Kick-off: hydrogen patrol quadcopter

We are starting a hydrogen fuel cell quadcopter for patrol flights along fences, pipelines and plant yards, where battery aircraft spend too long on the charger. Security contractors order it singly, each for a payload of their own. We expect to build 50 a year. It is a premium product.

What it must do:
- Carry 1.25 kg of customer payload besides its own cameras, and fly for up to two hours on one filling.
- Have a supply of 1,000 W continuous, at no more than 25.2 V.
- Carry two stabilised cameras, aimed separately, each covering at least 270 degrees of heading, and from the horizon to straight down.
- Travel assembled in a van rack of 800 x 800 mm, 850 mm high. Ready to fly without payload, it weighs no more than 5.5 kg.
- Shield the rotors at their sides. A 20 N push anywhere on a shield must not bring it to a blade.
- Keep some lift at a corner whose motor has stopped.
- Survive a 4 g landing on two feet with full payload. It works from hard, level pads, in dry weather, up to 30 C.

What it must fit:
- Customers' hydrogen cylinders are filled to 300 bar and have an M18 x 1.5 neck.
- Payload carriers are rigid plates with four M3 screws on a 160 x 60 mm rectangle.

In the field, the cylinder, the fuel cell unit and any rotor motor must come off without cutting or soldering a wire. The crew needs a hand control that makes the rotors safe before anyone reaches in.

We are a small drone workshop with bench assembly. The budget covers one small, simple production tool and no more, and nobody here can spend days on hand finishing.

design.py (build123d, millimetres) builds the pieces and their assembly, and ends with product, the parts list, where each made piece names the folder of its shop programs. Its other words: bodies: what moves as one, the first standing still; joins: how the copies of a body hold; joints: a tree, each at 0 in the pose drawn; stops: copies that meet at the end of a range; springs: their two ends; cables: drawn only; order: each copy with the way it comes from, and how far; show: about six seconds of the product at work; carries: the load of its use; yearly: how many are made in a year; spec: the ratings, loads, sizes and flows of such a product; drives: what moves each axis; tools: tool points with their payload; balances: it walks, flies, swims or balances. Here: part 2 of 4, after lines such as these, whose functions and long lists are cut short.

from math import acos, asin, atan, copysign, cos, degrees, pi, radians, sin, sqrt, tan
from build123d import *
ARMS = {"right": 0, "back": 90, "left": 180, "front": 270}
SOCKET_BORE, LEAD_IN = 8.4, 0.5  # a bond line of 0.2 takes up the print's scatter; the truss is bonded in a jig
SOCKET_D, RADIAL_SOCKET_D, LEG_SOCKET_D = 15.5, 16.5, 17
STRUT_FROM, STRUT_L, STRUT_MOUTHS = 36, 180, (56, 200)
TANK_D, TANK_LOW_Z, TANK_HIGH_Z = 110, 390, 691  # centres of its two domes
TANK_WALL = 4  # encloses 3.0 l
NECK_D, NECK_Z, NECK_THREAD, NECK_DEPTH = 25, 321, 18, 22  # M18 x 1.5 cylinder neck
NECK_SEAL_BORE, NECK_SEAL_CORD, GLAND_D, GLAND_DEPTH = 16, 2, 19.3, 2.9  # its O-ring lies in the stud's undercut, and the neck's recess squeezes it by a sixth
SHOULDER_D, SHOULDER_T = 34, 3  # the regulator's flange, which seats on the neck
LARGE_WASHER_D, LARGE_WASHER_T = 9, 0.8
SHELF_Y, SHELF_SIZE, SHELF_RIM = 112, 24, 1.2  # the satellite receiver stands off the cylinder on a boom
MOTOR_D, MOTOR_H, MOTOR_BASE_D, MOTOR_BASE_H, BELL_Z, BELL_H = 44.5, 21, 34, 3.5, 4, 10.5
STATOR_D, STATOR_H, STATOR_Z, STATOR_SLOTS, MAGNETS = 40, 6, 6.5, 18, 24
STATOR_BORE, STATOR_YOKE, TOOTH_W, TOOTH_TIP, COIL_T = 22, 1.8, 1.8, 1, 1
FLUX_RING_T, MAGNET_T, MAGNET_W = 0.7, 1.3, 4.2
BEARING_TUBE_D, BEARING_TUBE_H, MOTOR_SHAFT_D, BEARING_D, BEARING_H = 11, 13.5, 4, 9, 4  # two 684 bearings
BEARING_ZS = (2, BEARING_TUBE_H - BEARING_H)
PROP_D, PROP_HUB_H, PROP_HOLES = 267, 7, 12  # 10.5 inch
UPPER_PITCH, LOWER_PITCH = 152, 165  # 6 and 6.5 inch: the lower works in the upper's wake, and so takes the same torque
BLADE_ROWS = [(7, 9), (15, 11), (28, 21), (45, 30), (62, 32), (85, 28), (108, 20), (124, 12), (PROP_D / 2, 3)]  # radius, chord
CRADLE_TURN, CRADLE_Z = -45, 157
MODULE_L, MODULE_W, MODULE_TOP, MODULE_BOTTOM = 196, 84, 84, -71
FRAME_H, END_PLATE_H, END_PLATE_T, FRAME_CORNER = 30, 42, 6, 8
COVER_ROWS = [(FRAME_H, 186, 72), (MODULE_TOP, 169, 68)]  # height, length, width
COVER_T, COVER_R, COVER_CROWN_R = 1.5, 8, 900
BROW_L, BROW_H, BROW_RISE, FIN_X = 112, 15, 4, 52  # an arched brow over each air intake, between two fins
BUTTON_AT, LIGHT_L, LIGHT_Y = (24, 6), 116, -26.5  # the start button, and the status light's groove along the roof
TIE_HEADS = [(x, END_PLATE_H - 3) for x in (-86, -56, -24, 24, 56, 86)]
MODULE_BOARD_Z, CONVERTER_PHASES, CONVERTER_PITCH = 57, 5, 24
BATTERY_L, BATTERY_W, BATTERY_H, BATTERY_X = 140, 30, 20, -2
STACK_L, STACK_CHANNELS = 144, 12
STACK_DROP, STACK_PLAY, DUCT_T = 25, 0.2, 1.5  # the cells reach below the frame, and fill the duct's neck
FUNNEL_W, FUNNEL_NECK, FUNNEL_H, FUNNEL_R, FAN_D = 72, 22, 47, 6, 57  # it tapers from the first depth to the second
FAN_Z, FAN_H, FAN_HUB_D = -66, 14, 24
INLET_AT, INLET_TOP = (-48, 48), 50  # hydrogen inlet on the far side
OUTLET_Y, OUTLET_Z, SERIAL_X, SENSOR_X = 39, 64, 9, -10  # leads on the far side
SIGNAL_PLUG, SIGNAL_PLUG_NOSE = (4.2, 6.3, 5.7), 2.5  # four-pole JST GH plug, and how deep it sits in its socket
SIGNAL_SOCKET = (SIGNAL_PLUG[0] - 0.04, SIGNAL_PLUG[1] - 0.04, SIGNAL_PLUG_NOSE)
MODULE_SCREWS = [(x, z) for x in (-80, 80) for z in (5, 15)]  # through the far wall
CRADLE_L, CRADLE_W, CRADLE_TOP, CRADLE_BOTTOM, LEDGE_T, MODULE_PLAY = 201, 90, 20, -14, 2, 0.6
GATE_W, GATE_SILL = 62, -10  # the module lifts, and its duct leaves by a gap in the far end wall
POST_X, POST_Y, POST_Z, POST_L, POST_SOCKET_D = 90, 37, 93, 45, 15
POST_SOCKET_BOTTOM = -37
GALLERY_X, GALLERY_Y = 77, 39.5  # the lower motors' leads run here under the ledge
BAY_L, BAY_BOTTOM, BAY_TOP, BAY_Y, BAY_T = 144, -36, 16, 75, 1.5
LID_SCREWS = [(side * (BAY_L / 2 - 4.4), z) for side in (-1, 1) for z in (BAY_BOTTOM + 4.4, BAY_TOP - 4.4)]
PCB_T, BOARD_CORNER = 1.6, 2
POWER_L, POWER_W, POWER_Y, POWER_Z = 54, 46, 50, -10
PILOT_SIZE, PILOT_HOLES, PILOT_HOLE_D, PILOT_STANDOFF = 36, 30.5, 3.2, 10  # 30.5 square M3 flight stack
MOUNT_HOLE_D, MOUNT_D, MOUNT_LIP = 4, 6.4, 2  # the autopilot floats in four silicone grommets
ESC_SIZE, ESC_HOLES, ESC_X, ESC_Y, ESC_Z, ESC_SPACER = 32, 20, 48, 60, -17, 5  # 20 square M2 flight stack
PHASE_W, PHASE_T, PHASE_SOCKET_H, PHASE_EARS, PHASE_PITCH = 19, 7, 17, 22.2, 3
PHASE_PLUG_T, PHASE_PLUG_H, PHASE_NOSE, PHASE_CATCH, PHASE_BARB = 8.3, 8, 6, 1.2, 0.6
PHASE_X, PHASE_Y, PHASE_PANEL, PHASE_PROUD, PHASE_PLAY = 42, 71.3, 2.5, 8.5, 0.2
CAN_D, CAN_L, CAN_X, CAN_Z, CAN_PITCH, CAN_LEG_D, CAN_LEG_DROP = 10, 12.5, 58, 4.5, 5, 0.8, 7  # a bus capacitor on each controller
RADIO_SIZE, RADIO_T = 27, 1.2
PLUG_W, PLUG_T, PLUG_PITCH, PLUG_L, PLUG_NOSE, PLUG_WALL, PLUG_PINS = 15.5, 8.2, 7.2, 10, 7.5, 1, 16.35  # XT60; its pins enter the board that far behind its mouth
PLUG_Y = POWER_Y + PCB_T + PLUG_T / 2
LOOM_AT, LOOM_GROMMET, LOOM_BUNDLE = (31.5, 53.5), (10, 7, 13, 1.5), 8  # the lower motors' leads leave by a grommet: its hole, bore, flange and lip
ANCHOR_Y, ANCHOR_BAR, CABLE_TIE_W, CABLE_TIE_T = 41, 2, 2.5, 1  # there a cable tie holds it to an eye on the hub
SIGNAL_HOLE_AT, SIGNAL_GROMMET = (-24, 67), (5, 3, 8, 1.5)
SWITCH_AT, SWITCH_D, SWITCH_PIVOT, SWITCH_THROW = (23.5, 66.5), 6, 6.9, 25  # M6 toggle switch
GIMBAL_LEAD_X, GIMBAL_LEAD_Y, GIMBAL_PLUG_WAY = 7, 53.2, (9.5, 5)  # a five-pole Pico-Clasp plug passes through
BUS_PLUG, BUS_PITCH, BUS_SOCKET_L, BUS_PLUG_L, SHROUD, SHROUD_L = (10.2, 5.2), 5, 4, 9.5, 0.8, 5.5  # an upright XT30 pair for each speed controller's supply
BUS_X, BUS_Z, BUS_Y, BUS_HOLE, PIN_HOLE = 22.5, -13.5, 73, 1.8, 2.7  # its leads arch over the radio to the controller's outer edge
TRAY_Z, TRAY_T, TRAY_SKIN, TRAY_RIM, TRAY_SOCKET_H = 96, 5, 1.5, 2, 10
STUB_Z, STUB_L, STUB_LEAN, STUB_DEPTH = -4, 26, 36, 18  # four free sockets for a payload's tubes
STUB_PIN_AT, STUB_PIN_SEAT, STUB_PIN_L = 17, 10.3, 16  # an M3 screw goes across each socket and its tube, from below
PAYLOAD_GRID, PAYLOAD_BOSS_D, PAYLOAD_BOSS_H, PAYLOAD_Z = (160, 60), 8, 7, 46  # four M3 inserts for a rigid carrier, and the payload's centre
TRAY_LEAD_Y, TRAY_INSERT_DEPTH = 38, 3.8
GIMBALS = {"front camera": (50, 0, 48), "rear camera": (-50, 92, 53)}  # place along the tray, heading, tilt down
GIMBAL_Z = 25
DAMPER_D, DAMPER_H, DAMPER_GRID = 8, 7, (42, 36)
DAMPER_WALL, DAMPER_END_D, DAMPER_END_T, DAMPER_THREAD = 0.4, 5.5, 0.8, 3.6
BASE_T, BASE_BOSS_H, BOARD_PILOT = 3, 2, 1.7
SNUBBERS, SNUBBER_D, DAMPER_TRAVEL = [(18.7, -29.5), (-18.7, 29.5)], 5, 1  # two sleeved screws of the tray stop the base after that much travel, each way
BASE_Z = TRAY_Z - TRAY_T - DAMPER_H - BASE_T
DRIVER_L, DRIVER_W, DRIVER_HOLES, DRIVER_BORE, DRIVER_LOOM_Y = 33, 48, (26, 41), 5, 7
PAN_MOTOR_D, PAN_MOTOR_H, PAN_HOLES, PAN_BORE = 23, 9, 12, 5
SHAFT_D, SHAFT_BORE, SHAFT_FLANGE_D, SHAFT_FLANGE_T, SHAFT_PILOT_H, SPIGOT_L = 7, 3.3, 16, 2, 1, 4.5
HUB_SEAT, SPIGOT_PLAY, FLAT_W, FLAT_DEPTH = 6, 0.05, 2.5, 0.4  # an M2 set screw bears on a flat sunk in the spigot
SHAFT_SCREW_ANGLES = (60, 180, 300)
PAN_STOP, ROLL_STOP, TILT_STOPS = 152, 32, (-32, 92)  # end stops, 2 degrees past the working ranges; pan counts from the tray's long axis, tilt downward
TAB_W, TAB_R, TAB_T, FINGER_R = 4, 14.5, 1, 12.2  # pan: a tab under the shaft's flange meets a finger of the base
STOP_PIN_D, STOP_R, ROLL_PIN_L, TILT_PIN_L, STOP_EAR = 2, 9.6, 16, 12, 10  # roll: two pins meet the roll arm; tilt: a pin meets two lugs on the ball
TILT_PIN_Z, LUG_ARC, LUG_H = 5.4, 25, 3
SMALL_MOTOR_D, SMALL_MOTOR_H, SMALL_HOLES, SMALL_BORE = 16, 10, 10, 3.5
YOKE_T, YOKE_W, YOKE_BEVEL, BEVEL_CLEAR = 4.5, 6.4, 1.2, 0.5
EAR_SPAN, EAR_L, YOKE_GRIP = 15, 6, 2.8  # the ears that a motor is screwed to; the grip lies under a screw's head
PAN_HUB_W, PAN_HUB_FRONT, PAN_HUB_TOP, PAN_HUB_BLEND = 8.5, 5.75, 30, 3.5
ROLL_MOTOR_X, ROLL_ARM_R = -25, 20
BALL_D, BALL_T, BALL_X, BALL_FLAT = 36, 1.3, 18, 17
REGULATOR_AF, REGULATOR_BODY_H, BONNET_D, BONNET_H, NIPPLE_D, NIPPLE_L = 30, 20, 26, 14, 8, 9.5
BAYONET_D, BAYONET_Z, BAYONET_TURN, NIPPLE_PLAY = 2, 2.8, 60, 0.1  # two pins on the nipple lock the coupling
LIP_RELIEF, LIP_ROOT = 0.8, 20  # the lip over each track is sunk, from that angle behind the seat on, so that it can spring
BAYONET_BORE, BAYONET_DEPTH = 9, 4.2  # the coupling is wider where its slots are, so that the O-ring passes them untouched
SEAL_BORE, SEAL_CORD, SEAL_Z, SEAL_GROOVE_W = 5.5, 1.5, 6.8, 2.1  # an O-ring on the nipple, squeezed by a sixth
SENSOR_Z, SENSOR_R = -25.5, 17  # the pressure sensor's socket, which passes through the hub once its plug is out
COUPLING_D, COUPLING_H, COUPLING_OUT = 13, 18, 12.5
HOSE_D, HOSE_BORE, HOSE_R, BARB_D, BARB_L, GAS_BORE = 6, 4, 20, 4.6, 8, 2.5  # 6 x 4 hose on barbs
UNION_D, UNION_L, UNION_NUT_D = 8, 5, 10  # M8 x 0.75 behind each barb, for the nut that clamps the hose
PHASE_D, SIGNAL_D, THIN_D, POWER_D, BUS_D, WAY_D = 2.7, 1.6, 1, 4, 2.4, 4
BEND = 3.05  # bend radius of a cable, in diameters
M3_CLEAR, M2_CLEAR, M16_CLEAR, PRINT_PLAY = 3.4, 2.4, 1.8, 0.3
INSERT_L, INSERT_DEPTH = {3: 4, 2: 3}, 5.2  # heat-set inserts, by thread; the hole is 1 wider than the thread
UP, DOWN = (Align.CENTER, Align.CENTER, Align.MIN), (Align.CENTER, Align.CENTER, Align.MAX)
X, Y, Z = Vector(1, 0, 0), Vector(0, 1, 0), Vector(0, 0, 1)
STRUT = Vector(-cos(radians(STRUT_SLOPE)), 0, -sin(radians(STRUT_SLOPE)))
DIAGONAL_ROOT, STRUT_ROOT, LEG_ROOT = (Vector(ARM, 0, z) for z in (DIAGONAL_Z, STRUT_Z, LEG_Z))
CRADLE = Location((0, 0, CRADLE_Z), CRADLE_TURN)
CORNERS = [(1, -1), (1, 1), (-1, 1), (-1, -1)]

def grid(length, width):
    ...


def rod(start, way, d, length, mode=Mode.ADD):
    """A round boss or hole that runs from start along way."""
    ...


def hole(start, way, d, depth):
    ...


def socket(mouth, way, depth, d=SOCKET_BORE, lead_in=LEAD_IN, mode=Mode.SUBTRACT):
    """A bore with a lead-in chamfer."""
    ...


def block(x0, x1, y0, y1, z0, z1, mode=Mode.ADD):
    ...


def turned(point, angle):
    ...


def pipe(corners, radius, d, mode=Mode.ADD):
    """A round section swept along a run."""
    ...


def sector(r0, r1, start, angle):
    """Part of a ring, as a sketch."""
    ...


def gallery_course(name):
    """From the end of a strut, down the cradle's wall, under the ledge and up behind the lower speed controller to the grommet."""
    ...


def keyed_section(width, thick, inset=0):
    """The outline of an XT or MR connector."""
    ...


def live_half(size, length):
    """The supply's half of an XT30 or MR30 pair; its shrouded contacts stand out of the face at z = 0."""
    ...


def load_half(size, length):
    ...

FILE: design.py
def make_motor_stator():
    """A yoke with eighteen teeth, each with its coil."""
    root, tip = STATOR_BORE / 2 + STATOR_YOKE, STATOR_D / 2 - TOOTH_TIP
    with BuildPart() as stator:
        with BuildSketch(Plane.XY.offset(STATOR_Z)):
            Circle(STATOR_D / 2)
            Circle(tip, mode=Mode.SUBTRACT)
            with PolarLocations(tip, STATOR_SLOTS, 180 / STATOR_SLOTS):
                Rectangle(3, 1.8, mode=Mode.SUBTRACT)  # slot mouths
            Circle(root)
            with PolarLocations((root + tip) / 2, STATOR_SLOTS):
                Rectangle(tip - root + 1, TOOTH_W)
            Circle(STATOR_BORE / 2, mode=Mode.SUBTRACT)
        extrude(amount=STATOR_H)
        with Locations((0, 0, STATOR_Z + STATOR_H / 2)), PolarLocations((root + tip) / 2 - 0.2, STATOR_SLOTS):
            Box(tip - root - 1.8, TOOTH_W + 2 * COIL_T, STATOR_H + 2 * COIL_T)
    return stator.part


def make_motor_bell():
    """The steel ring with its magnets."""
    ring = MOTOR_D / 2 - FLUX_RING_T
    with BuildPart() as bell:
        with Locations(Z * BELL_Z):
            add(sleeve(MOTOR_D, 2 * ring, BELL_H))
        with Locations(Z * (STATOR_Z + STATOR_H / 2)), PolarLocations(ring - MAGNET_T / 2, MAGNETS):
            Box(MAGNET_T, MAGNET_W, STATOR_H + 1)
    return bell.part


def make_motor_cap():
    """The spoked end of the bell, with the shaft and the propeller's seat: 4 pilot, two M3 at 12."""
    rim, seat = BELL_Z + BELL_H, PROP_HOLES / 2 + 3
    with BuildPart() as cap:
        with BuildSketch(Plane.XZ):
            Polygon((0, BEARING_TUBE_H + 0.3), (2.8, BEARING_TUBE_H + 0.3), (2.8, MOTOR_H - 1), (seat, MOTOR_H - 1), (MOTOR_D / 2 - 1.4, rim + 0.8), (MOTOR_D / 2 - 1, rim),
                    (MOTOR_D / 2, rim), (MOTOR_D / 2 - 1, rim + 1.5), (seat + 1, MOTOR_H - 0.4), (seat, MOTOR_H), (0, MOTOR_H), align=None)
        revolve(axis=Axis.Z)
        with Locations((0, 0, MOTOR_H)), GridLocations(PROP_HOLES, 0, 2, 1):
            Cylinder(2.4, 7, align=DOWN)
        with BuildSketch(Plane.XY.offset(rim - 1)) as windows:
            Circle(MOTOR_D / 2 - 3.2)
            Circle(seat + 1.5, mode=Mode.SUBTRACT)
            with PolarLocations(MOTOR_D / 4, 5, 18):
                Rectangle(MOTOR_D / 2, 4, mode=Mode.SUBTRACT)
            fillet(windows.vertices(), 1.5)
        extrude(amount=8, mode=Mode.SUBTRACT)
        rod((0, 0, 0.7), Z, MOTOR_SHAFT_D, MOTOR_H + PROP_HUB_H + 1)
        rod((0, 0, BEARING_ZS[0] - 0.7), Z, 7, 0.6)  # circlip
        for x in (-PROP_HOLES / 2, PROP_HOLES / 2):
            hole((x, 0, MOTOR_H), -Z, 3, 6.5)
    return cap.part


def propeller(hand, pitch):
    """Two blades along x, about the middle of the hub. hand 1 turns anticlockwise seen from above."""
    with BuildPart() as blade:
        for r, chord in BLADE_ROWS:
            twist = min(degrees(atan(pitch / (2 * pi * r))), 0.75 * r)
            thick = max(0.5, min(4.5, 60 / (r + 6) + 0.03 * chord))
            camber = 0.03 * chord
            with BuildSketch(Plane.YZ.offset(r)):
                with BuildLine(Location((0, 0), hand * twist)):
                    nose, tail = (hand * chord / 2, 0), (-hand * chord / 2, 0)
                    ThreePointArc(nose, (0, camber + thick / 2), tail)
                    ThreePointArc(tail, (0, camber - thick / 2), nose)
                make_face()
        loft()
    with BuildPart() as prop:
        with BuildSketch():
            SlotOverall(PROP_HOLES + 10, 12)
        extrude(amount=PROP_HUB_H / 2, both=True)
        with PolarLocations(0, 2):
            add(blade.part)
        Cylinder(MOTOR_SHAFT_D / 2 + 0.02, PROP_HUB_H, mode=Mode.SUBTRACT)
        with GridLocations(PROP_HOLES, 0, 2, 1):
            Cylinder(1.6, PROP_HUB_H, mode=Mode.SUBTRACT)
    return prop.part


def make_upper_propeller():
    return propeller(1, UPPER_PITCH)


def make_lower_propeller():
    return propeller(-1, LOWER_PITCH)  # the other hand, so that each pair's torques cancel: eight of one hand would spin the aircraft


# ---- Gas supply

def make_cylinder():
    """Origin: centre of the lower dome."""
    length, neck = TANK_HIGH_Z - TANK_LOW_Z, NECK_Z - TANK_LOW_Z
    with BuildPart() as tank:
        for d, mode in ((TANK_D, Mode.ADD), (TANK_D - 2 * TANK_WALL, Mode.SUBTRACT)):
            with BuildSketch(Plane.XZ):
                with Locations((0, length / 2)):
                    SlotOverall(length + d, d, rotation=90)
                split(bisect_by=Plane.YZ)
            revolve(axis=Axis.Z, mode=mode)
        rod((0, 0, neck), Z, NECK_D, NECK_DEPTH + 5)
        hole((0, 0, neck), Z, NECK_THREAD, NECK_DEPTH + 5)
        socket((0, 0, neck), Z, GLAND_DEPTH, GLAND_D, 0.4)
    return tank.part


SENSOR_SOCKET = Plane(turned((SENSOR_R, 0, SENSOR_Z), 45), x_dir=Z, z_dir=turned(X, 45)).location


def make_regulator():
    """Origin: the face that seats on the neck."""
    bottom = -REGULATOR_BODY_H - BONNET_H
    with BuildPart() as regulator:
        with BuildSketch():
            RegularPolygon(REGULATOR_AF / 2, 8, major_radius=False, rotation=22.5)
        extrude(amount=-REGULATOR_BODY_H)
        rod((0, 0, bottom), Z, BONNET_D, BONNET_H)
        fillet(regulator.edges().group_by(Axis.Z)[0], 5)
        rod((0, 0, 0), -Z, SHOULDER_D, SHOULDER_T)
        rod((0, 0, 0), Z, NECK_SEAL_BORE, GLAND_DEPTH)
        rod((0, 0, GLAND_DEPTH), Z, NECK_THREAD, NECK_DEPTH - GLAND_DEPTH)
        rod((0, 0, bottom), -Z, NIPPLE_D - NIPPLE_PLAY, NIPPLE_L - 0.2)
        chamfer(regulator.edges().group_by(Axis.Z)[0], LEAD_IN)
        rod((0, 0, bottom), -Z, BAYONET_BORE - 2 * NIPPLE_PLAY, BAYONET_DEPTH - 0.2)
        rod((-COUPLING_D / 2, 0, bottom - BAYONET_Z), X, BAYONET_D, COUPLING_D)
        with Locations((0, 0, bottom - SEAL_Z)):
            add(sleeve(NIPPLE_D, SEAL_BORE, SEAL_GROOVE_W, Align.CENTER), mode=Mode.SUBTRACT)
        with Locations(SENSOR_SOCKET):
            Box(SIGNAL_PLUG[0] + 1.6, SIGNAL_PLUG[1] + 1.6, SENSOR_R - 8, align=DOWN)
            Box(*SIGNAL_SOCKET, align=DOWN, mode=Mode.SUBTRACT)
        for angle in ARMS.values():  # pressure sensor, relief valve, burst disc and fill port
            with BuildSketch(Plane(turned((REGULATOR_AF / 2, 0, -REGULATOR_BODY_H / 2), angle + 45), z_dir=turned(X, angle + 45))):
                RegularPolygon(5, 6)
            extrude(amount=2.5)
        hole((0, 0, NECK_DEPTH), -Z, GAS_BORE, NECK_DEPTH - bottom + NIPPLE_L)
    return regulator.part


def hose_tail(shoulder, way):
    """A barb in front of a shoulder, with the nut's thread behind it."""
    rod(shoulder, -way, UNION_D, UNION_L)
    rod(shoulder, way, HOSE_BORE, BARB_L / 2)
    with Locations(Plane(Vector(shoulder) + way * BARB_L / 2, z_dir=way)):
        Cone(BARB_D / 2, HOSE_BORE / 2 - 0.3, BARB_L / 2, align=UP)


def make_hose_nut():
    """Origin: the barb's shoulder. The nose presses the hose on the barb."""
    with BuildPart() as union:
        with BuildSketch(Plane.XY.offset(0.5 - UNION_L)):
            Circle(UNION_NUT_D / 2)
            with PolarLocations(UNION_NUT_D / 2 + 0.3, 12):
                Circle(0.6, mode=Mode.SUBTRACT)  # finger grip
        extrude(amount=UNION_L + BARB_L - 2.5)
        hole((0, 0, -UNION_L), Z, UNION_D, UNION_L + 1)
        hole((0, 0, 0), Z, HOSE_D + 0.1, BARB_L)
    return union.part


def make_coupling():
    """Twist-lock elbow with a barb toward +y. Origin: its top face. Each pin goes down a slot, along a track, and over a nib into its seat."""
    track, nib = BAYONET_D + 0.1, 0.3
    with BuildPart() as slot:
        with BuildSketch(Plane.XY.offset(-BAYONET_Z)):
            add(sector(2, COUPLING_D, 0, BAYONET_TURN))
        extrude(amount=track / 2, both=True)
        with Locations(Rot(0, 0, 20)):
            rod((0, 0, 0.6 - nib - BAYONET_Z + BAYONET_D / 2), X, 1.2, COUPLING_D, Mode.SUBTRACT)
        rod((2, 0, -BAYONET_Z), X, track, COUPLING_D)
        extrude(sector(2, COUPLING_D, -LIP_ROOT, BAYONET_TURN + LIP_ROOT), LIP_RELIEF, dir=-Z)
        with Locations(Rot(0, 0, BAYONET_TURN)):
            block(2, COUPLING_D, -track / 2 - 0.1, track / 2 + 0.1, -BAYONET_Z - track / 2, 1)
    with BuildPart() as coupling:
        Cylinder(COUPLING_D / 2, COUPLING_H, align=DOWN)
        chamfer(coupling.edges().filter_by(GeomType.CIRCLE), 0.5)
        rod((0, 0, -COUPLING_OUT), Y, UNION_D - 2, COUPLING_D / 2 + 1)
        hose_tail((0, COUPLING_D / 2 + UNION_L, -COUPLING_OUT), Y)
        socket((0, 0, 0), -Z, BAYONET_DEPTH, BAYONET_BORE, 0.3)
        socket((0, 0, -BAYONET_DEPTH), -Z, NIPPLE_L - BAYONET_DEPTH, NIPPLE_D)
        with PolarLocations(0, 2):
            add(slot.part, mode=Mode.SUBTRACT)
        hole((0, 0, 0), -Z, GAS_BORE + 0.5, COUPLING_OUT + 2)
        hole((0, 0, -COUPLING_OUT), Y, GAS_BORE, COUPLING_D + BARB_L)
    return coupling.part


def o_ring(bore, cord):
    with BuildPart() as seal:
        Torus((bore + cord) / 2, cord / 2)
    return seal.part


def make_signal_plug():
    """Origin: the mouth of its socket. Its contacts pass a grommet bare, and click into it."""
    with BuildPart() as plug, Locations((0, 0, -SIGNAL_PLUG_NOSE)):
        Box(*SIGNAL_PLUG, align=UP)
    return plug.part


COUPLING_Z = NECK_Z - REGULATOR_BODY_H - BONNET_H
HOSE_FROM = Vector(0, COUPLING_D / 2 + UNION_L, COUPLING_Z - COUPLING_OUT)
HOSE_TO = (CRADLE * Pos(*INLET_AT, INLET_TOP)).position


def make_hose():
    """Origin: the end on the coupling."""
    end = HOSE_TO - HOSE_FROM
    with BuildPart() as hose:
        for d, mode in ((HOSE_D, Mode.ADD), (HOSE_BORE, Mode.SUBTRACT)):
            pipe([(0, 0, 0), (0, end.Y, 0), (0, end.Y, end.Z)], HOSE_R, d, mode)
    return hose.part


# ---- Fuel cell power module, in the cradle's coordinates

def make_module_frame():
    """The stack's ribbed end plates, its end panels and the hydrogen inlet."""
    inner, (x, y) = MODULE_W / 2 - END_PLATE_T, INLET_AT
    with BuildPart() as frame:
        with BuildSketch() as plan:
            Rectangle(MODULE_L, MODULE_W)
            chamfer(plan.vertices(), FRAME_CORNER)
        extrude(amount=FRAME_H)
        chamfer(frame.edges().group_by(Axis.Z)[-1].filter_by(Axis.Y), 3)
        for side in (-1, 1):
            block(FRAME_CORNER - MODULE_L / 2, MODULE_L / 2 - FRAME_CORNER, side * inner, side * MODULE_W / 2, FRAME_H, END_PLATE_H)
        for side in (-1, 1):
            with BuildSketch(Plane.XZ.offset(side * MODULE_W / 2)):  # pockets between the ribs
                with Locations((0, 30.5)), GridLocations(16, 0, 7, 1):
                    RectangleRounded(14, 18, 2)
                with Locations((0, 10.5)), GridLocations(16, 0, 9, 1):
                    RectangleRounded(14, 17, 2)
                with Locations((-72.5, 30.5), (72.5, 30.5)):
                    RectangleRounded(30, 18, 2)
                    Circle(7, mode=Mode.SUBTRACT)  # purge and inlet valves
                    Circle(3.5)
                with Locations((0, 30.5)), GridLocations(16, 0, 7, 1):  # crossed ribs
                    for lean in (-1, 1):
                        Rectangle(22, 1.2, lean * 52, mode=Mode.SUBTRACT)
            extrude(amount=-side * 4, mode=Mode.SUBTRACT)
            with BuildSketch(Plane.XZ.offset(side * MODULE_W / 2)), Locations(*TIE_HEADS):  # sunk heads of the stack's tie screws
                Circle(2.9)
            extrude(amount=-side * 4)
            with BuildSketch(Plane.XZ.offset(side * MODULE_W / 2)), Locations(*TIE_HEADS):
                Circle(2.3)
                Circle(1.9, mode=Mode.SUBTRACT)
                RegularPolygon(1, 6)
            extrude(amount=-side * 1.5, mode=Mode.SUBTRACT)
            with BuildSketch(Plane.YZ.offset(side * MODULE_L / 2)):  # sunk end panel
                with Locations((0, FRAME_H / 2 - 1)):
                    RectangleRounded(MODULE_W - 2 * FRAME_CORNER - 8, FRAME_H - 9, 3)
            extrude(amount=-side * 0.8, mode=Mode.SUBTRACT)
        block(-STACK_L / 2, STACK_L / 2, -inner, inner, 0, END_PLATE_H, Mode.SUBTRACT)
        block(x - 5, x + 5, inner, y, 32, END_PLATE_H)
        rod((x, y, 32), Z, 11, INLET_TOP - UNION_L - 32)
        hose_tail((x, y, INLET_TOP), Z)
        hole((x, y, INLET_TOP + BARB_L), -Z, GAS_BORE + 0.1, INLET_TOP + BARB_L - 35)
        hole((x, y, 37), -Y, GAS_BORE, y - inner)
        for x, z in MODULE_SCREWS:
            hole((x, MODULE_W / 2, z), -Y, 3, 8)
    return frame.part


def duct_body(inset):
    """The neck, the funnel and the fan's ring."""
    with BuildPart() as body:
        with BuildSketch() as mouth:
            RectangleRounded(STACK_L - 3 * inset, FUNNEL_W - 2 * inset, FUNNEL_R - inset)
        extrude(amount=-FUNNEL_NECK)
        with BuildSketch(Plane.XY.offset(-FUNNEL_NECK)):
            add(mouth.sketch_local)
        with BuildSketch(Plane.XY.offset(-FUNNEL_H)):
            RectangleRounded(FAN_D - 2 * inset, FAN_D - 2 * inset, FAN_D / 2 - inset - 0.5)
        loft()
        with BuildSketch(Plane.XY.offset(-FUNNEL_H)):
            RectangleRounded(FAN_D - 2 * inset, FAN_D - 2 * inset, FAN_D / 2 - inset - 0.5)
        extrude(amount=MODULE_BOTTOM + FUNNEL_H)
    return body.part


def make_module_stack():
    """Open-cathode cells: air passes down between the plates, hydrogen along a manifold"""
    inner = MODULE_W / 2 - END_PLATE_T
    with BuildPart() as stack:
        add(duct_body(DUCT_T + STACK_PLAY))
        split(bisect_by=Plane.XY.offset(-STACK_DROP))
        block(-STACK_L / 2, STACK_L / 2, -inner, inner, 0, END_PLATE_H)
        with Locations((0, 0, END_PLATE_H)), GridLocations(0, 5.5, 1, STACK_CHANNELS):
            Box(-2 * INLET_AT[0] - 8, 2, END_PLATE_H + STACK_DROP, align=DOWN, mode=Mode.SUBTRACT)
        hole((INLET_AT[0], inner, 37), -Y, GAS_BORE + 1, 2 * inner - 2)
    return stack.part


def cover_body(inset):
    with BuildPart() as body:
        for z, length, width in COVER_ROWS:
            with BuildSketch(Plane.XY.offset(z)):
                RectangleRounded(length - 2 * inset, width - 2 * inset, COVER_R - inset)
        loft()
        rod((0, -MODULE_W, MODULE_TOP - 0.1 - COVER_CROWN_R), Y, 2 * (COVER_CROWN_R - inset), 2 * MODULE_W, Mode.INTERSECT)
        fillet(body.faces().sort_by(Axis.Z)[-1].edges(), 4 - inset)
    return body.part


SERIAL_SOCKET = Plane((SERIAL_X, OUTLET_Y, OUTLET_Z), x_dir=X, z_dir=Y).location

def make_module_cover():
    end, side = COVER_ROWS[0][1] / 2, COVER_ROWS[0][2] / 2
    with BuildPart() as cover:
        add(cover_body(0))
        for way in (-1, 1):  # brows round the air intakes
            with BuildSketch(Plane.XZ.offset(way * (side - 3))) as brow:
                with BuildLine(Location((0, END_PLATE_H))):
                    Polyline((4 - BROW_L / 2, BROW_H), (-BROW_L / 2, 0), (BROW_L / 2, 0), (BROW_L / 2 - 4, BROW_H))
                    ThreePointArc((BROW_L / 2 - 4, BROW_H), (0, BROW_H + BROW_RISE), (4 - BROW_L / 2, BROW_H))
                make_face()
                fillet(brow.vertices().group_by(Axis.Y)[-1], 5)
            extrude(amount=way * 5)
            for x in (-FIN_X, FIN_X):
                with BuildSketch(Plane.YZ.offset(x)), Locations((way * side, END_PLATE_H)):
                    Polygon(*[(way * y, z) for y, z in ((-2.5, 4), (2, 4), (3.2, 12), (-1.8, 26), (-2.5, 26))][::way], align=None)
                extrude(amount=1, both=True)
        block(SENSOR_X - 4, SERIAL_X + 4, side - 4, OUTLET_Y, OUTLET_Z - 4, OUTLET_Z + 4)  # outlet of the leads
        add(cover_body(COVER_T), mode=Mode.SUBTRACT)
        block(-STACK_L / 2, STACK_L / 2, -MODULE_W, MODULE_W, 0, END_PLATE_H, Mode.SUBTRACT)  # it straddles the stack
        with BuildSketch(Plane.XZ):  # honeycomb intakes
            with Locations((0, END_PLATE_H + 8.5)), HexLocations(2.75, 19, 2):
                RegularPolygon(2.6, 6)
        extrude(amount=MODULE_W, both=True, mode=Mode.SUBTRACT)
        with BuildSketch(Plane.YZ):  # honeycomb strip and the ports of the service end
            with Locations((0, 52)), HexLocations(2.2, 12, 2):
                RegularPolygon(2.1, 6)
            with Locations((2, 72)):
                RectangleRounded(34, 8, 1.5)
            with Locations((-23, 70)):
                RectangleRounded(6, 12, 1.5)
        extrude(amount=end, mode=Mode.SUBTRACT)
        with BuildPart(mode=Mode.SUBTRACT):  # both lie in sunk fields
            with BuildSketch(Plane.YZ):
                with Locations((0, 52)):
                    RectangleRounded(52, 14, 2)
                with Locations((-3, 70.5)):
                    RectangleRounded(50, 15, 2)
            extrude(amount=end)
            add(cover_body(0.6), mode=Mode.SUBTRACT)
        with Locations(SERIAL_SOCKET):
            Box(*SIGNAL_SOCKET, align=DOWN, mode=Mode.SUBTRACT)
        with BuildPart(mode=Mode.SUBTRACT):  # sunk panel and status light in the roof
            with BuildSketch(Plane.XY.offset(MODULE_TOP - 6)):
                with Locations((0, -4)):
                    RectangleRounded(124, 36, 5)
                with Locations((0, LIGHT_Y)):
                    SlotOverall(LIGHT_L, 2)
                with Locations((-LIGHT_L / 2, LIGHT_Y)):
                    Circle(2)
            extrude(amount=7)
            rod((0, -MODULE_W, MODULE_TOP - 0.7 - COVER_CROWN_R), Y, 2 * COVER_CROWN_R, 2 * MODULE_W, Mode.SUBTRACT)
        with BuildSketch(Plane.XY.offset(MODULE_TOP - 4)), Locations(BUTTON_AT):  # the start button in its well
            SlotOverall(19, 9, rotation=90)
        extrude(amount=2.5)
        with BuildSketch(Plane.XY.offset(MODULE_TOP - 3)), Locations(BUTTON_AT):
            SlotOverall(16, 6, rotation=90)
            SlotOverall(13, 3.5, rotation=90, mode=Mode.SUBTRACT)
        extrude(amount=4, mode=Mode.SUBTRACT)
    return cover.part


def make_module_board():
    """Control board and hybrid converter on four posts, and the sockets behind the service end's ports."""
    face = 83
    with BuildPart() as board:
        block(-80, 84, -30, 30, MODULE_BOARD_Z, MODULE_BOARD_Z + PCB_T)
        with Locations((0, 0, END_PLATE_H)), GridLocations(130, 50, 2, 2):
            Cylinder(2.5, MODULE_BOARD_Z - END_PLATE_H, align=UP)
        with Locations((0, 0, MODULE_BOARD_Z)), GridLocations(CONVERTER_PITCH, 0, CONVERTER_PHASES, 1):
            Box(14, 14, 8, align=DOWN)
        block(74, face, -27, 20, MODULE_BOARD_Z + PCB_T, 76)
        with BuildSketch(Plane.YZ.offset(face)):
            with Locations((-6.5, 71.8)):  # a two-pole power socket
                add(keyed_section(PLUG_W, PLUG_T, PLUG_WALL))
                with GridLocations(PLUG_PITCH, 0, 2, 1):
                    Circle(1.7, mode=Mode.SUBTRACT)
            with Locations((10.5, 72)):  # the memory card's slot
                Rectangle(12, 1.5)
            with Locations((-23, 70)):  # a five-pole signal socket
                Rectangle(3.5, 9)
                with GridLocations(0, 1.5, 1, 5):
                    Rectangle(0.6, 0.6, mode=Mode.SUBTRACT)
        extrude(amount=-5, mode=Mode.SUBTRACT)
    return board.part


def make_module_battery():
    """Emergency battery, six cells of 1,300 mAh"""
    with BuildPart() as battery:
        with Locations((BATTERY_X, 0, MODULE_BOARD_Z + PCB_T)):
            Box(BATTERY_L, BATTERY_W, BATTERY_H, align=UP)
        fillet(battery.edges().filter_by(Axis.X), 3)
    return battery.part


def make_module_duct():
    with BuildPart() as duct:
        add(duct_body(0))
        add(duct_body(DUCT_T), mode=Mode.SUBTRACT)
        with Locations((0, 0, -FUNNEL_H - 2)):  # seam of the fan's ring
            add(sleeve(FAN_D + 3, FAN_D - 1, 0.8), mode=Mode.SUBTRACT)
        rod((0, 0, MODULE_BOTTOM), Z, FAN_HUB_D, FAN_Z - MODULE_BOTTOM - 0.3)  # fan motor
        rod((0, 0, MODULE_BOTTOM), Z, FAN_HUB_D - 5, FAN_Z - MODULE_BOTTOM + FAN_H - 3)
        with BuildSketch(Plane.XY.offset(MODULE_BOTTOM)):  # finger guard
            Circle(20.5)
            Circle(19, mode=Mode.SUBTRACT)
            with PolarLocations(0, 3, angular_range=180):
                Rectangle(FAN_D - 2, 2)
        extrude(amount=2)
    return duct.part


def make_module_fan():
    with BuildPart() as fan:
        Cylinder(FAN_HUB_D / 2, FAN_H, align=UP)
        with Locations((0, 0, FAN_H / 2)), PolarLocations(FAN_D / 2 - 10.5, 7):
            Box(15, 13, 1, rotation=(42, 0, 0))
        hole((0, 0, 0), Z, FAN_HUB_D - 4.8, FAN_H - 2.9)
    return fan.part


# ---- Cradle, avionics bay and tray

BUS_ZS = (BUS_Z + BUS_PITCH / 2, BUS_Z - BUS_PITCH / 2)  # plus, minus
PILOT_SCREWS = [(x, POWER_Z + z) for x, z in grid(PILOT_HOLES, PILOT_HOLES)]
ESC_SCREWS = [(side * ESC_X + x, ESC_Z + z) for side in (-1, 1) for x, z in grid(ESC_HOLES, ESC_HOLES)]


BAY_BOSSES = ((PILOT_SCREWS, 8, POWER_Y, 3), (ESC_SCREWS, 6, ESC_Y, 2), (LID_SCREWS, 6.4, BAY_Y, 2))  # places, diameter, face, thread
GROMMETS = ((LOOM_AT, LOOM_GROMMET), (SIGNAL_HOLE_AT, SIGNAL_GROMMET), ((SERIAL_X, SIGNAL_HOLE_AT[1]), SIGNAL_GROMMET))


def cradle_sockets():
    """The four struts', then the four posts'."""
    mouth = STRUT_ROOT + STRUT * STRUT_MOUTHS[1] - Z * CRADLE_Z
    return ([(turned(mouth, a - CRADLE_TURN), turned(STRUT, a - CRADLE_TURN), STRUT_FROM + STRUT_L - STRUT_MOUTHS[1]) for a in ARMS.values()]
            + [(Vector(x * POST_X, y * POST_Y, POST_SOCKET_BOTTOM), Z, POST_Z + POST_L - CRADLE_Z - POST_SOCKET_BOTTOM) for x, y in CORNERS])


def make_cradle():
    """Origin: middle of the ledge that the module stands on. Its far wall is the module's datum."""
    half_l, near, far, back = MODULE_L / 2 + MODULE_PLAY, -MODULE_W / 2 - MODULE_PLAY, MODULE_W / 2, CRADLE_W / 2
    mouth, depth = STRUT_ROOT + STRUT * STRUT_MOUTHS[1] - Z * CRADLE_Z, STRUT_FROM + STRUT_L - STRUT_MOUTHS[1]
    bay_middle = (0, (BAY_TOP + BAY_BOTTOM) / 2)
    with BuildPart() as cradle:
        with BuildSketch(Plane.XY.offset(CRADLE_BOTTOM)):
            RectangleRounded(CRADLE_L, CRADLE_W, 2)
        extrude(amount=CRADLE_TOP - CRADLE_BOTTOM)
        for inset, start, mode in ((0, back - BAY_T, Mode.ADD), (BAY_T, back, Mode.SUBTRACT)):  # avionics bay
            with BuildSketch(Plane.XZ.offset(-start)):
                with Locations(bay_middle):
                    RectangleRounded(BAY_L - 2 * inset, BAY_TOP - BAY_BOTTOM - 2 * inset, 4 - inset)
            extrude(amount=start - BAY_Y, mode=mode)
        with PolarLocations(0, 4, -CRADLE_TURN):
            rod(mouth, STRUT, SOCKET_D - 1.5, depth + 2)
            with Locations(Plane(mouth + STRUT * (depth + 2), z_dir=STRUT)):
                Cone(SOCKET_D / 2 - 0.75, 2, 16, align=UP)  # the socket runs out into the wall
        for name in ("back", "left", "front"):
            pipe(gallery_course(name)[1:4], BEND * PHASE_D, WAY_D + 2.4)
        block(-half_l, half_l, near, far, 0, CRADLE_TOP + 10, Mode.SUBTRACT)
        block(-half_l, half_l, near, far, CRADLE_BOTTOM - 1, -LEDGE_T, Mode.SUBTRACT)
        block(-CRADLE_L, -GALLERY_X, -GATE_W / 2, GATE_W / 2, GATE_SILL, CRADLE_TOP, Mode.SUBTRACT)
        with Locations((0, 0, -LEDGE_T)):
            with GridLocations(40, 2 * GALLERY_Y, 2, 2):
                Box(2, 2 * (back - GALLERY_Y) - 1, -LEDGE_T - CRADLE_BOTTOM, align=DOWN)  # ribs that carry the leads
            with GridLocations(2 * POST_X + 9, 2 * POST_Y, 2, 2):
                Box(9, 2, -LEDGE_T - CRADLE_BOTTOM, align=DOWN)  # gussets of the post sockets
        with BuildSketch():
            RectangleRounded(2 * GALLERY_X + 8, FUNNEL_W + 2 * MODULE_PLAY, FUNNEL_R)
            with GridLocations(2 * POST_X, 0, 2, 1):
                SlotOverall(48, 8, rotation=90)
        extrude(amount=CRADLE_BOTTOM - 1, mode=Mode.SUBTRACT)
        block(-half_l - 1, 2 - POST_X, -POST_Y, POST_Y, CRADLE_BOTTOM, GATE_SILL)  # the gap's sill ties both sides together
        with GridLocations(2 * POST_X, 2 * POST_Y, 2, 2):
            rod((0, 0, POST_SOCKET_BOTTOM), Z, POST_SOCKET_D, -POST_SOCKET_BOTTOM)
            hole((0, 0, 0), -Z, POST_SOCKET_D - 4, CRADLE_Z - POST_Z - POST_L - 2)
        with Locations((*SWITCH_AT, BAY_TOP - BAY_T)):
            block(4.2, 5.7, -1, 5, -3, 0)  # keeps the switch from turning
        with Locations((0, 0, BAY_TOP - BAY_T)), GridLocations(2 * PHASE_X, 0, 2, 1):  # the roof is thicker round the phase sockets' notches
            block(-PHASE_EARS / 2 - 1.5, PHASE_EARS / 2 + 1.5, PHASE_Y - PHASE_T - 1, BAY_Y, 0, PHASE_PANEL)
            block(-PHASE_W / 2 - PHASE_PLAY, PHASE_W / 2 + PHASE_PLAY, PHASE_Y - PHASE_T / 2 - PHASE_PLAY, BAY_Y, 0, PHASE_PANEL, Mode.SUBTRACT)
        for places, d, top, thread in BAY_BOSSES:
            with Locations(*[(x, top, z) for x, z in places]):
                rod((0, 0, 0), -Y, d, top - back)
                hole((0, 0, 0), -Y, thread + 1, INSERT_DEPTH)
        for bore in cradle_sockets():
            socket(*bore)
        for name in ARMS:
            pipe(gallery_course(name), BEND * PHASE_D, WAY_D - 0.4, Mode.SUBTRACT)
        block(LOOM_AT[0] - 7.5, LOOM_AT[0] + 3.3, far - 1, back, CRADLE_BOTTOM + 0.1, -LEDGE_T - 0.2, Mode.SUBTRACT)  # window for the lower motors' leads
        with BuildSketch(Plane.XY.offset(BAY_TOP)):  # the plug, the leads and the switch
            with Locations((0, PLUG_Y)):
                RectangleRounded(PLUG_W + 1.4, PLUG_T + 1.4, 1)
            for at, d in (*[(at, sizes[0]) for at, sizes in GROMMETS], (SWITCH_AT, SWITCH_D + 0.4)):
                with Locations(at):
                    Circle(d / 2)
        extrude(amount=-BAY_T, mode=Mode.SUBTRACT)
        with BuildSketch(Plane.XY.offset(BAY_BOTTOM)):  # the gimbals' leads, and cooling air under the speed controllers
            with Locations((0, GIMBAL_LEAD_Y)), GridLocations(2 * GIMBAL_LEAD_X, 0, 2, 1):
                RectangleRounded(*GIMBAL_PLUG_WAY, 1)
            with Locations((-ESC_X, 60), (ESC_X, 60)), GridLocations(6, 0, 5, 1):
                SlotOverall(20, 3, rotation=90)
        extrude(amount=BAY_T, mode=Mode.SUBTRACT)
        with Locations(*[(x, back, z) for x, z in MODULE_SCREWS]):
            hole((0, 0, 0), -Y, M3_CLEAR, back - far)
    return cradle.part


def make_bay_lid():
    """Origin: middle of its inner face. A lip locates it in the bay, and it shuts the phase sockets in"""
    height = BAY_TOP - BAY_BOTTOM
    with BuildPart() as lid:
        with BuildSketch():
            RectangleRounded(BAY_L, height, 4)
        extrude(amount=BAY_T)
        chamfer(lid.edges().group_by(Axis.Z)[-1], 0.5)
        with BuildSketch():
            Rectangle(BAY_L - 2 * BAY_T - 0.6, height - 2 * BAY_T - 0.6)
            Rectangle(BAY_L - 2 * BAY_T - 3, height - 2 * BAY_T - 3, mode=Mode.SUBTRACT)
            with GridLocations(BAY_L, height, 2, 2):
                Rectangle(18, 18, mode=Mode.SUBTRACT)
            with Locations((0, -height / 2)), GridLocations(2 * PHASE_X, 0, 2, 1):
                Rectangle(PHASE_EARS + 1, 18, mode=Mode.SUBTRACT)
        extrude(amount=-1.5)
        with BuildSketch():
            with Locations((-ESC_X + 3, 0), (ESC_X - 3, 0)), GridLocations(6, 0, 6, 1):
                SlotOverall(32, 3, rotation=90)
            with Locations(*[(x, (BAY_TOP + BAY_BOTTOM) / 2 - z) for x, z in LID_SCREWS]):
                Circle(M2_CLEAR / 2)
        extrude(amount=BAY_T, mode=Mode.SUBTRACT)
    return lid.part


def bare_board(length, width, holes, hole_d, thick=PCB_T):
    """A board on z = 0 with four mounting holes."""
    with BuildSketch() as outline:
        RectangleRounded(length, width, BOARD_CORNER)
        with GridLocations(*holes, 2, 2):
            Circle(hole_d / 2, mode=Mode.SUBTRACT)
    extrude(outline.sketch, thick)


def make_power_board():
    with BuildPart() as board:
        bare_board(POWER_L, POWER_W, (PILOT_HOLES, PILOT_HOLES), PILOT_HOLE_D)
        for d, pitch, ys in ((BUS_HOLE, 2 * BUS_X, [POWER_Z - z for z in BUS_ZS]), (PIN_HOLE, PLUG_PITCH, [PLUG_PINS - POWER_W / 2])):  # the sockets' pins
            with Locations(*[(0, y) for y in ys]), GridLocations(pitch, 0, 2, 1):
                Cylinder(d / 2, PCB_T, align=UP, mode=Mode.SUBTRACT)
    return board.part


def make_autopilot():
    with BuildPart() as pilot:
        bare_board(PILOT_SIZE, PILOT_SIZE, (PILOT_HOLES, PILOT_HOLES), MOUNT_HOLE_D)
        block(-7, 7, -7, 7, PCB_T, PCB_T + 2)  # processor and inertial unit
        block(7.5, 12.5, -4, 4, PCB_T, PCB_T + 4)  # foam over the barometer
        with PolarLocations(PILOT_SIZE / 2 - 2.5, 4):
            Box(5, 21, PCB_T + 4.3, align=UP)  # JST GH sockets
    return pilot.part


def make_speed_controller():
    """Four three-phase bridges of six transistors each. The phase pads lie along its upper edge, and the supply pads along its sides."""
    with BuildPart() as esc:
        bare_board(ESC_SIZE, ESC_SIZE, (ESC_HOLES, ESC_HOLES), 2.2)
        with Locations((0, ESC_Z + CAN_LEG_DROP - CAN_Z)), GridLocations(2 * (CAN_X - ESC_X), 0, 2, 1), GridLocations(CAN_PITCH, 0, 2, 1):
            Cylinder(CAN_LEG_D / 2 + 0.02, PCB_T, align=UP, mode=Mode.SUBTRACT)  # for a capacitor, on either side
        with Locations((0, 0, PCB_T)):
            with PolarLocations(9.3, 4), GridLocations(3.8, 3.8, 2, 3):
                Box(3.3, 3.3, 1, align=UP)
            Box(9, 9, 1.2, align=UP)
            block(-5, 5, ESC_SIZE / 2 - 2.9, ESC_SIZE / 2, 0, 4.3)  # JST SH signal socket
    return esc.part


def phase_cavities(inset):
    """Two rows of six square silos."""
    with BuildSketch() as section:
        with GridLocations(PHASE_PITCH, PHASE_PITCH, 6, 2):
            Rectangle(PHASE_PITCH - inset, PHASE_PITCH - inset)
    return section.sketch


def make_phase_socket():
    """The panel half, crimped on the speed controller's short leads. Origin: middle of its mouth; the latch's catch is toward +y."""
    with BuildPart() as outlet:
        Box(PHASE_W, PHASE_T, PHASE_SOCKET_H, align=DOWN)
        for z, align in ((0, UP), (-PHASE_PANEL - PHASE_PLAY, DOWN)):  # ears on both faces of the roof
            with Locations((0, 0, z - PHASE_PROUD)):
                Box(PHASE_EARS, PHASE_T, 1.2, align=align)
        with BuildSketch(Plane.YZ), Locations((PHASE_T / 2, 0)):
            Polygon((0, -1), (0, -4), (PHASE_CATCH, -4), (PHASE_CATCH, -3.5), align=None)
        extrude(amount=1.5, both=True)
        extrude(phase_cavities(0.5), -PHASE_NOSE - 0.2, mode=Mode.SUBTRACT)
    return outlet.part


def make_phase_plug():
    """Origin: the socket's mouth. Its contacts are crimped on once the leads lie in the truss. A thumb on the latch's tail frees its barb."""
    arm = PHASE_T / 2 + PHASE_CATCH + 0.1
    with BuildPart() as plug:
        Box(PHASE_W, PHASE_PLUG_T, PHASE_PLUG_H, align=UP)
        extrude(phase_cavities(0.6), -PHASE_NOSE)
        block(-2, 2, 0, arm, 4, 5.2)
        with BuildSketch(Plane.YZ), Locations((arm, 0)):
            Polygon((0, PHASE_PLUG_H + 1), (0, -4.1), (-0.1 - PHASE_BARB, -4.1), (-0.1 - PHASE_BARB, -4.6), (0, -6), (0.9, -6), (0.9, PHASE_PLUG_H + 1), align=None)
        extrude(amount=2, both=True)
    return plug.part


def make_bus_socket():
    """XT30 upright board socket. Origin: the face that its plug meets."""
    with BuildPart() as outlet:
        live_half(BUS_PLUG, BUS_SOCKET_L)
        with Locations(-Z * BUS_SOCKET_L), GridLocations(BUS_PITCH, 0, 2, 1):
            Cylinder(BUS_HOLE / 2 - 0.1, PCB_T + 1, align=DOWN)
    return outlet.part


def make_bus_plug():
    return load_half(BUS_PLUG, BUS_PLUG_L)


def make_bus_capacitor():
    """Origin: middle of the bung. Its legs are bent down behind the speed controller, and go through it."""
    with BuildPart() as can:
        Cylinder(CAN_D / 2, CAN_L, align=UP)
        fillet(can.edges().filter_by(GeomType.CIRCLE), 0.5)
        for x in (-CAN_PITCH / 2, CAN_PITCH / 2):
            pipe([(x, 0, 0.5), (x, 0, -1.5), (x, CAN_LEG_DROP, -1.5), (x, CAN_LEG_DROP, PCB_T + 1.5)], 1, CAN_LEG_D)
    return can.part


def radio_module(can):
    with BuildPart() as radio:
        bare_board(RADIO_SIZE, RADIO_SIZE, (ESC_HOLES, ESC_HOLES), 2.2, RADIO_T)
        block(-can / 2, can / 2, -7, 7, RADIO_T, RADIO_T + 3)  # shield can
        block(-6, 6, 9, 13, RADIO_T, RADIO_T + 5)  # antenna
    return radio.part


def make_radio():
    return radio_module(18)


def make_video_transmitter():
    return radio_module(20)


def make_satellite_receiver():
    with BuildPart() as receiver:
        with BuildSketch():
            RectangleRounded(SHELF_SIZE, SHELF_SIZE, 2)
        extrude(amount=3)
        Box(18, 18, 7, align=UP)  # patch antenna
    return receiver.part


def make_power_socket():
    """XT60 right-angle board socket. Origin: middle of its mouth; the board lies at -y."""
    with BuildPart() as inlet:
        extrude(keyed_section(PLUG_W, PLUG_T), 4 - PLUG_PINS)
        extrude(keyed_section(PLUG_W, PLUG_T, PLUG_WALL), -PLUG_NOSE - 0.2, mode=Mode.SUBTRACT)
        with GridLocations(PLUG_PITCH, 0, 2, 1):
            block(-1.3, 1.3, -1.3, 1.3, -PLUG_PINS - 1.3, 4 - PLUG_PINS)  # contacts, bent down through the board
            rod((0, 0, -PLUG_PINS), -Y, PIN_HOLE - 0.2, PLUG_T / 2 + PCB_T + 1)
    return inlet.part


def make_power_plug():
    """XT60 cable plug. Origin: the socket's mouth."""
    with BuildPart() as plug:
        extrude(keyed_section(PLUG_W, PLUG_T), PLUG_L)
        extrude(keyed_section(PLUG_W, PLUG_T, PLUG_WALL - 0.02), -PLUG_NOSE)
    return plug.part


def make_switch_body():
    """Origin: where the case meets the inside of the panel."""
    with BuildPart() as switch:
        Box(13.2, 7.9, 9.7, align=DOWN)
        Cylinder(SWITCH_D / 2, 9, align=UP)
        with Locations((-4.7, 0, -9.7), (0, 0, -9.7)):
            Box(0.8, 2, 4.2, align=DOWN)
        hole((0, 0, SWITCH_PIVOT - 2.25), Z, 4.4, 5)
    return switch.part


def make_switch_lever():
    with BuildPart() as lever:
        Sphere(2.15)
        Cylinder(1, 5, align=UP)
        rod((0, 0, 5), Z, 3.8, 7.5)  # the sleeve is pulled to unlock it
        fillet(lever.edges().group_by(Axis.Z)[-1], 1)
    return lever.part


def make_switch_nut():
    return nut(SWITCH_D, 8, 2)


def grommet(panel_hole, bore, flange, lip, panel=BAY_T):
    """Origin: the panel's outer face."""
    with BuildPart() as ring:
        with Locations((0, 0, lip / 2), (0, 0, -panel - lip / 2)):
            Cylinder(flange / 2, lip)
        fillet(ring.edges(), 0.4 * lip)
        Cylinder(panel_hole / 2, panel, align=DOWN)
        hole((0, 0, lip), -Z, bore, panel + 2 * lip)
    return ring.part


def make_cable_tie():
    """Round the loom and the eye's bar, with its head toward +y. Origin: the loom's middle."""
    with BuildPart() as tie:
        with BuildSketch(), Locations((0, -ANCHOR_BAR / 2)):
            SlotOverall(LOOM_BUNDLE + ANCHOR_BAR + 2 * CABLE_TIE_T, LOOM_BUNDLE + 2 * CABLE_TIE_T, rotation=90)
            SlotOverall(LOOM_BUNDLE + ANCHOR_BAR, LOOM_BUNDLE, rotation=90, mode=Mode.SUBTRACT)
        extrude(amount=CABLE_TIE_W / 2, both=True)
        block(-2.5, 2.5, LOOM_BUNDLE / 2 + 0.1, LOOM_BUNDLE / 2 + 3.6, -2.35, 2.35)
    return tie.part


def stub_axis(x, y):
    """Root and way of the payload socket at a corner."""
    return Vector(x * POST_X, y * POST_Y, STUB_Z), Vector(x, y, 0).normalized() * sin(radians(STUB_LEAN)) - Z * cos(radians(STUB_LEAN))


def stub_pin(x, y):
    """The seat of the screw that goes across that socket, and the way out of it."""
    root, way = stub_axis(x, y)
    out = -Vector(x, y, 0).normalized() * cos(radians(STUB_LEAN)) - Z * sin(radians(STUB_LEAN))
    return root + way * STUB_PIN_AT + out * STUB_PIN_SEAT, out


def tray_sockets():
    stubs = [stub_axis(x, y) for x, y in CORNERS]
    return ([(Vector(root.X, root.Y, TRAY_SOCKET_H), -Z, TRAY_Z + TRAY_SOCKET_H - POST_Z) for root, _ in stubs]
            + [(root + way * STUB_L, -way, STUB_DEPTH) for root, way in stubs])


def damper_places():
    return [(at + x * DAMPER_GRID[0] / 2, y * DAMPER_GRID[1] / 2) for at, _, _ in GIMBALS.values() for x, y in CORNERS]


SNUBBER_Z = BASE_Z + BASE_T + DAMPER_TRAVEL - TRAY_Z  # the bosses' ends
SNUBBER_PLACES = [(at + x, y) for at, _, _ in GIMBALS.values() for x, y in SNUBBERS]


def make_tray():
    """Origin: middle of the top face."""
    with BuildPart() as tray:
        with BuildSketch():
            RectangleRounded(CRADLE_L, CRADLE_W, 2)
        extrude(amount=-TRAY_T)
        with BuildSketch(Plane.XY.offset(-TRAY_T)):  # pockets between the ribs
            Rectangle(CRADLE_L - 2 * TRAY_RIM, CRADLE_W - 2 * TRAY_RIM)
            Circle(FAN_D / 2 + 1 + TRAY_RIM, mode=Mode.SUBTRACT)
            with GridLocations(0, DRIVER_W + 10, 1, 2):
                Rectangle(CRADLE_L, TRAY_RIM, mode=Mode.SUBTRACT)
            with Locations(*[(x, 0) for x in sorted({x for x, _ in damper_places()})]):
                Rectangle(TRAY_RIM, CRADLE_W, mode=Mode.SUBTRACT)
            with Locations(*damper_places()):
                Circle(DAMPER_D / 2, mode=Mode.SUBTRACT)
            with GridLocations(2 * POST_X + 2, 2 * POST_Y, 2, 2):
                Rectangle(22, 18, mode=Mode.SUBTRACT)
        extrude(amount=TRAY_T - TRAY_SKIN, mode=Mode.SUBTRACT)
        for x, y in CORNERS:
            root, way = stub_axis(x, y)
            with BuildPart():
                rod(root - way * 5, way, POST_SOCKET_D, STUB_L + 5)
                split(bisect_by=Plane.XY.offset(-TRAY_SKIN), keep=Keep.BOTTOM)
            rod((root.X, root.Y, 0), Z, POST_SOCKET_D, TRAY_SOCKET_H)
            seat, out = stub_pin(x, y)
            rod(seat, -out, PAYLOAD_BOSS_D, STUB_PIN_SEAT)
            hole(seat, -out, 4, INSERT_DEPTH)
            hole(seat, -out, M3_CLEAR, STUB_PIN_L + 0.5)
        with GridLocations(*PAYLOAD_GRID, 2, 2):
            Cylinder(PAYLOAD_BOSS_D / 2, PAYLOAD_BOSS_H, align=DOWN)
            hole((0, 0, -PAYLOAD_BOSS_H), Z, 4, INSERT_DEPTH)
        with Locations(*SNUBBER_PLACES):
            Cylinder(LARGE_WASHER_D / 2, -SNUBBER_Z, align=DOWN)
            hole((0, 0, SNUBBER_Z), Z, 4, INSERT_DEPTH)
        for bore in tray_sockets():
            socket(*bore)
        socket((0, 0, 0), -Z, TRAY_T, FAN_D + 2)
        with Locations(*damper_places()):
            hole((0, 0, -TRAY_T), Z, 3, TRAY_INSERT_DEPTH)
        with GridLocations(2 * GIMBAL_LEAD_X, 0, 2, 1):
            hole((0, TRAY_LEAD_Y, 0), -Z, GIMBAL_PLUG_WAY[0], TRAY_SKIN)
    return tray.part


# ---- Gimbals

PAN_FACE = BASE_Z - PAN_MOTOR_H - GIMBAL_Z  # the pan rotor's face, above the roll axis
ROLL_FACE = ROLL_MOTOR_X + SMALL_MOTOR_H
TILT_FACE = -BALL_FLAT - SMALL_MOTOR_H  # the tilt stator's face, along y


def make_damper():
    """Hollow silicone ball with an M2 stud above and an M2 hole below. Four of 0.5 N/mm hang a gimbal at 28 Hz, under a third of the rotors' speed. Origin: its underside"""
    low, high, end, belly = DAMPER_END_T, DAMPER_H - DAMPER_END_T, DAMPER_END_D / 2, DAMPER_D / 2
    with BuildPart() as damper:
        Cylinder(end, DAMPER_H, align=UP)
        for inset, mode in ((0, Mode.ADD), (DAMPER_WALL, Mode.SUBTRACT)):
            with BuildSketch(Plane.XZ):
                with BuildLine():
                    Polyline((end - 1.5 * inset, low), (0, low), (0, high), (end - 1.5 * inset, high))
                    ThreePointArc((end - 1.5 * inset, high), (belly - inset, DAMPER_H / 2), (end - 1.5 * inset, low))
                make_face()
            revolve(axis=Axis.Z, mode=mode)
        Cylinder(1.7, DAMPER_THREAD, align=UP)
        rod((0, 0, DAMPER_H), Z, 2, INSERT_L[2])
        hole((0, 0, 0), Z, 2, DAMPER_THREAD)
    return damper.part


def make_gimbal_base():
    """Origin: the pan motor's seat, on the underside"""
    with BuildPart() as base:
        with BuildSketch():
            Circle(PAN_MOTOR_D / 2 + 2)
            for (length, width), d in ((DAMPER_GRID, DAMPER_D), (DRIVER_HOLES, 6)):
                for sign in (-1, 1):
                    reach = Vector(length, sign * width)
                    SlotCenterToCenter(reach.length, d, rotation=degrees(atan(reach.Y / reach.X)))
            with Locations(*SNUBBERS):
                Circle(SNUBBER_D / 2 + DAMPER_TRAVEL + 2)
                Circle(SNUBBER_D / 2 + DAMPER_TRAVEL, mode=Mode.SUBTRACT)
            for x, y in SNUBBERS:  # each ring is tied to the nearest damper's arm
                with Locations((x + copysign(1.5, x), y - copysign(6.5, y))):
                    Rectangle(4, 5)
        extrude(amount=BASE_T)
        with BuildSketch(Plane.XY.offset(BASE_T)):  # the pan stop: its flanks lie along the tab's
            with Locations((-TAB_W / 2 / sin(radians(PAN_STOP)), 0)):
                Polygon((0, 0), *(tuple(turned(X * TAB_R, a))[:2] for a in (PAN_STOP, -PAN_STOP)), align=None)
            Circle(TAB_R + 0.5, mode=Mode.INTERSECT)
            Circle(FINGER_R, mode=Mode.SUBTRACT)
        extrude(amount=-BASE_T - PAN_MOTOR_H - SHAFT_FLANGE_T - TAB_T - 0.5)
        with GridLocations(*DRIVER_HOLES, 2, 2):
            Cylinder(2.75, BASE_T + BASE_BOSS_H, align=UP)
            Cylinder(BOARD_PILOT / 2, BASE_T + BASE_BOSS_H, align=UP, mode=Mode.SUBTRACT)  # pilot of a thread-forming screw
        with GridLocations(*DAMPER_GRID, 2, 2):
            Cylinder(M2_CLEAR / 2, BASE_T, align=UP, mode=Mode.SUBTRACT)
        with PolarLocations(PAN_HOLES / 2, 4, 45):
            Cylinder(M16_CLEAR / 2, BASE_T, align=UP, mode=Mode.SUBTRACT)
        socket((0, 0, BASE_T), -Z, BASE_T, PAN_BORE, 0.3)
    return base.part


def make_gimbal_board():
    with BuildPart() as board:
        bare_board(DRIVER_L, DRIVER_W, DRIVER_HOLES, M2_CLEAR)
        hole((0, 0, 0), Z, DRIVER_BORE, PCB_T)
    return board.part


def gimbal_stator(d, h, holes, bore, count, start):
    """Base, angle sensor, bearing tube and windings of a hollow gimbal motor. The mounting face lies on z = 0."""
    with BuildPart() as stator:
        Cylinder(d / 2, 3, align=UP)
        Cylinder(bore / 2 + 2, h - 3.1, align=UP)
        rod((0, 0, 3.4), Z, d - 3.4, h - 6.9)
        hole((0, 0, 0), Z, bore + 1.05, h)
        with PolarLocations(holes / 2, count, start):
            Cylinder(0.8, 2.8, align=UP, mode=Mode.SUBTRACT)
    return stator.part


def gimbal_rotor(d, h, holes, bore, count, start):
    """Bell, magnets and hollow shaft; the output face lies on z = h."""
    with BuildPart() as rotor:
        rod((0, 0, 3.3), Z, d, h - 3.3)
        chamfer(rotor.edges().group_by(Axis.Z)[-1], 0.4)
        hole((0, 0, 3.3), Z, d - 3, h - 6.3)
        rod((0, 0, 0.4), Z, bore + 1, h - 1)
        hole((0, 0, 0), Z, bore, h)
        with Locations((0, 0, h)), PolarLocations(holes / 2, count, start):
            Cylinder(0.8, 2.8, align=DOWN, mode=Mode.SUBTRACT)
    return rotor.part


def make_pan_stator():
    return gimbal_stator(PAN_MOTOR_D, PAN_MOTOR_H, PAN_HOLES, PAN_BORE, 4, 45)


def make_pan_rotor():
    return gimbal_rotor(PAN_MOTOR_D, PAN_MOTOR_H, PAN_HOLES, PAN_BORE, 3, 60)


def make_small_stator():
    return gimbal_stator(SMALL_MOTOR_D, SMALL_MOTOR_H, SMALL_HOLES, SMALL_BORE, 2, 0)


def make_small_rotor():
    return gimbal_rotor(SMALL_MOTOR_D, SMALL_MOTOR_H, SMALL_HOLES, SMALL_BORE, 2, 0)


SHAFT_L = PAN_FACE - PAN_HUB_TOP  # flange face to the shoulder
SHAFT_PILOT_D, SPIGOT_D, SHAFT_CHAMFER = PAN_BORE - SPIGOT_PLAY, HUB_SEAT - SPIGOT_PLAY, 0.3
SET_SCREW_Z, FLAT_X = PAN_HUB_TOP - SPIGOT_L / 2, SPIGOT_D / 2 - FLAT_DEPTH

def make_pan_shaft():
    """Origin: the flange's face. Its spigot slides into the pan arm, which hangs on a set screw a full turn deep in the sunk flat."""
    with BuildPart() as shaft:
        rod((0, 0, 0), Z, SHAFT_PILOT_D, SHAFT_PILOT_H)
        rod((0, 0, 0), -Z, SHAFT_FLANGE_D, SHAFT_FLANGE_T)
        rod((0, 0, 0), -Z, SHAFT_D, SHAFT_L)
        rod((0, 0, -SHAFT_L), -Z, SPIGOT_D, SPIGOT_L)
        hole((0, 0, SHAFT_PILOT_H), -Z, SHAFT_BORE, SHAFT_PILOT_H + SHAFT_L + SPIGOT_L)
        chamfer(shaft.edges().group_by(Axis.Z)[0] + shaft.edges().group_by(Axis.Z)[-1], SHAFT_CHAMFER)
        with Locations(*[turned(X * PAN_HOLES / 2, a) for a in SHAFT_SCREW_ANGLES]):
            Cylinder(M16_CLEAR / 2, SHAFT_FLANGE_T, align=DOWN, mode=Mode.SUBTRACT)
        with Locations((SPIGOT_D / 2, 0, SET_SCREW_Z - PAN_FACE)):
            Box(2 * FLAT_DEPTH, SPIGOT_D, FLAT_W, mode=Mode.SUBTRACT)
    return shaft.part


TAB_BORE = SHAFT_D + 0.3


def make_pan_stop():
    """A washer with a tab toward +x, under the shaft's three screws. Its six holes let the tab point forward or backward. Origin: middle of its underside"""
    with BuildPart() as stop:
        with BuildSketch():
            Circle(SHAFT_FLANGE_D / 2)
            Rectangle(TAB_R, TAB_W, align=(Align.MIN, Align.CENTER))
            Circle(TAB_BORE / 2, mode=Mode.SUBTRACT)
            with PolarLocations(PAN_HOLES / 2, 6):
                Circle(M16_CLEAR / 2, mode=Mode.SUBTRACT)
        extrude(amount=TAB_T)
    return stop.part


ROLL_PIN_ANGLE = ROLL_STOP + degrees(asin((YOKE_W + STOP_PIN_D) / 2 / STOP_R))  # from the level roll arm
ROLL_PINS = [Vector(ROLL_MOTOR_X - YOKE_GRIP, -STOP_R, 0).rotate(Axis.X, side * ROLL_PIN_ANGLE) for side in (1, -1)]  # the lower, the upper
TILT_PIN_ANGLE = 180 - degrees(asin(TILT_PIN_Z / STOP_R))  # from ahead, over the top
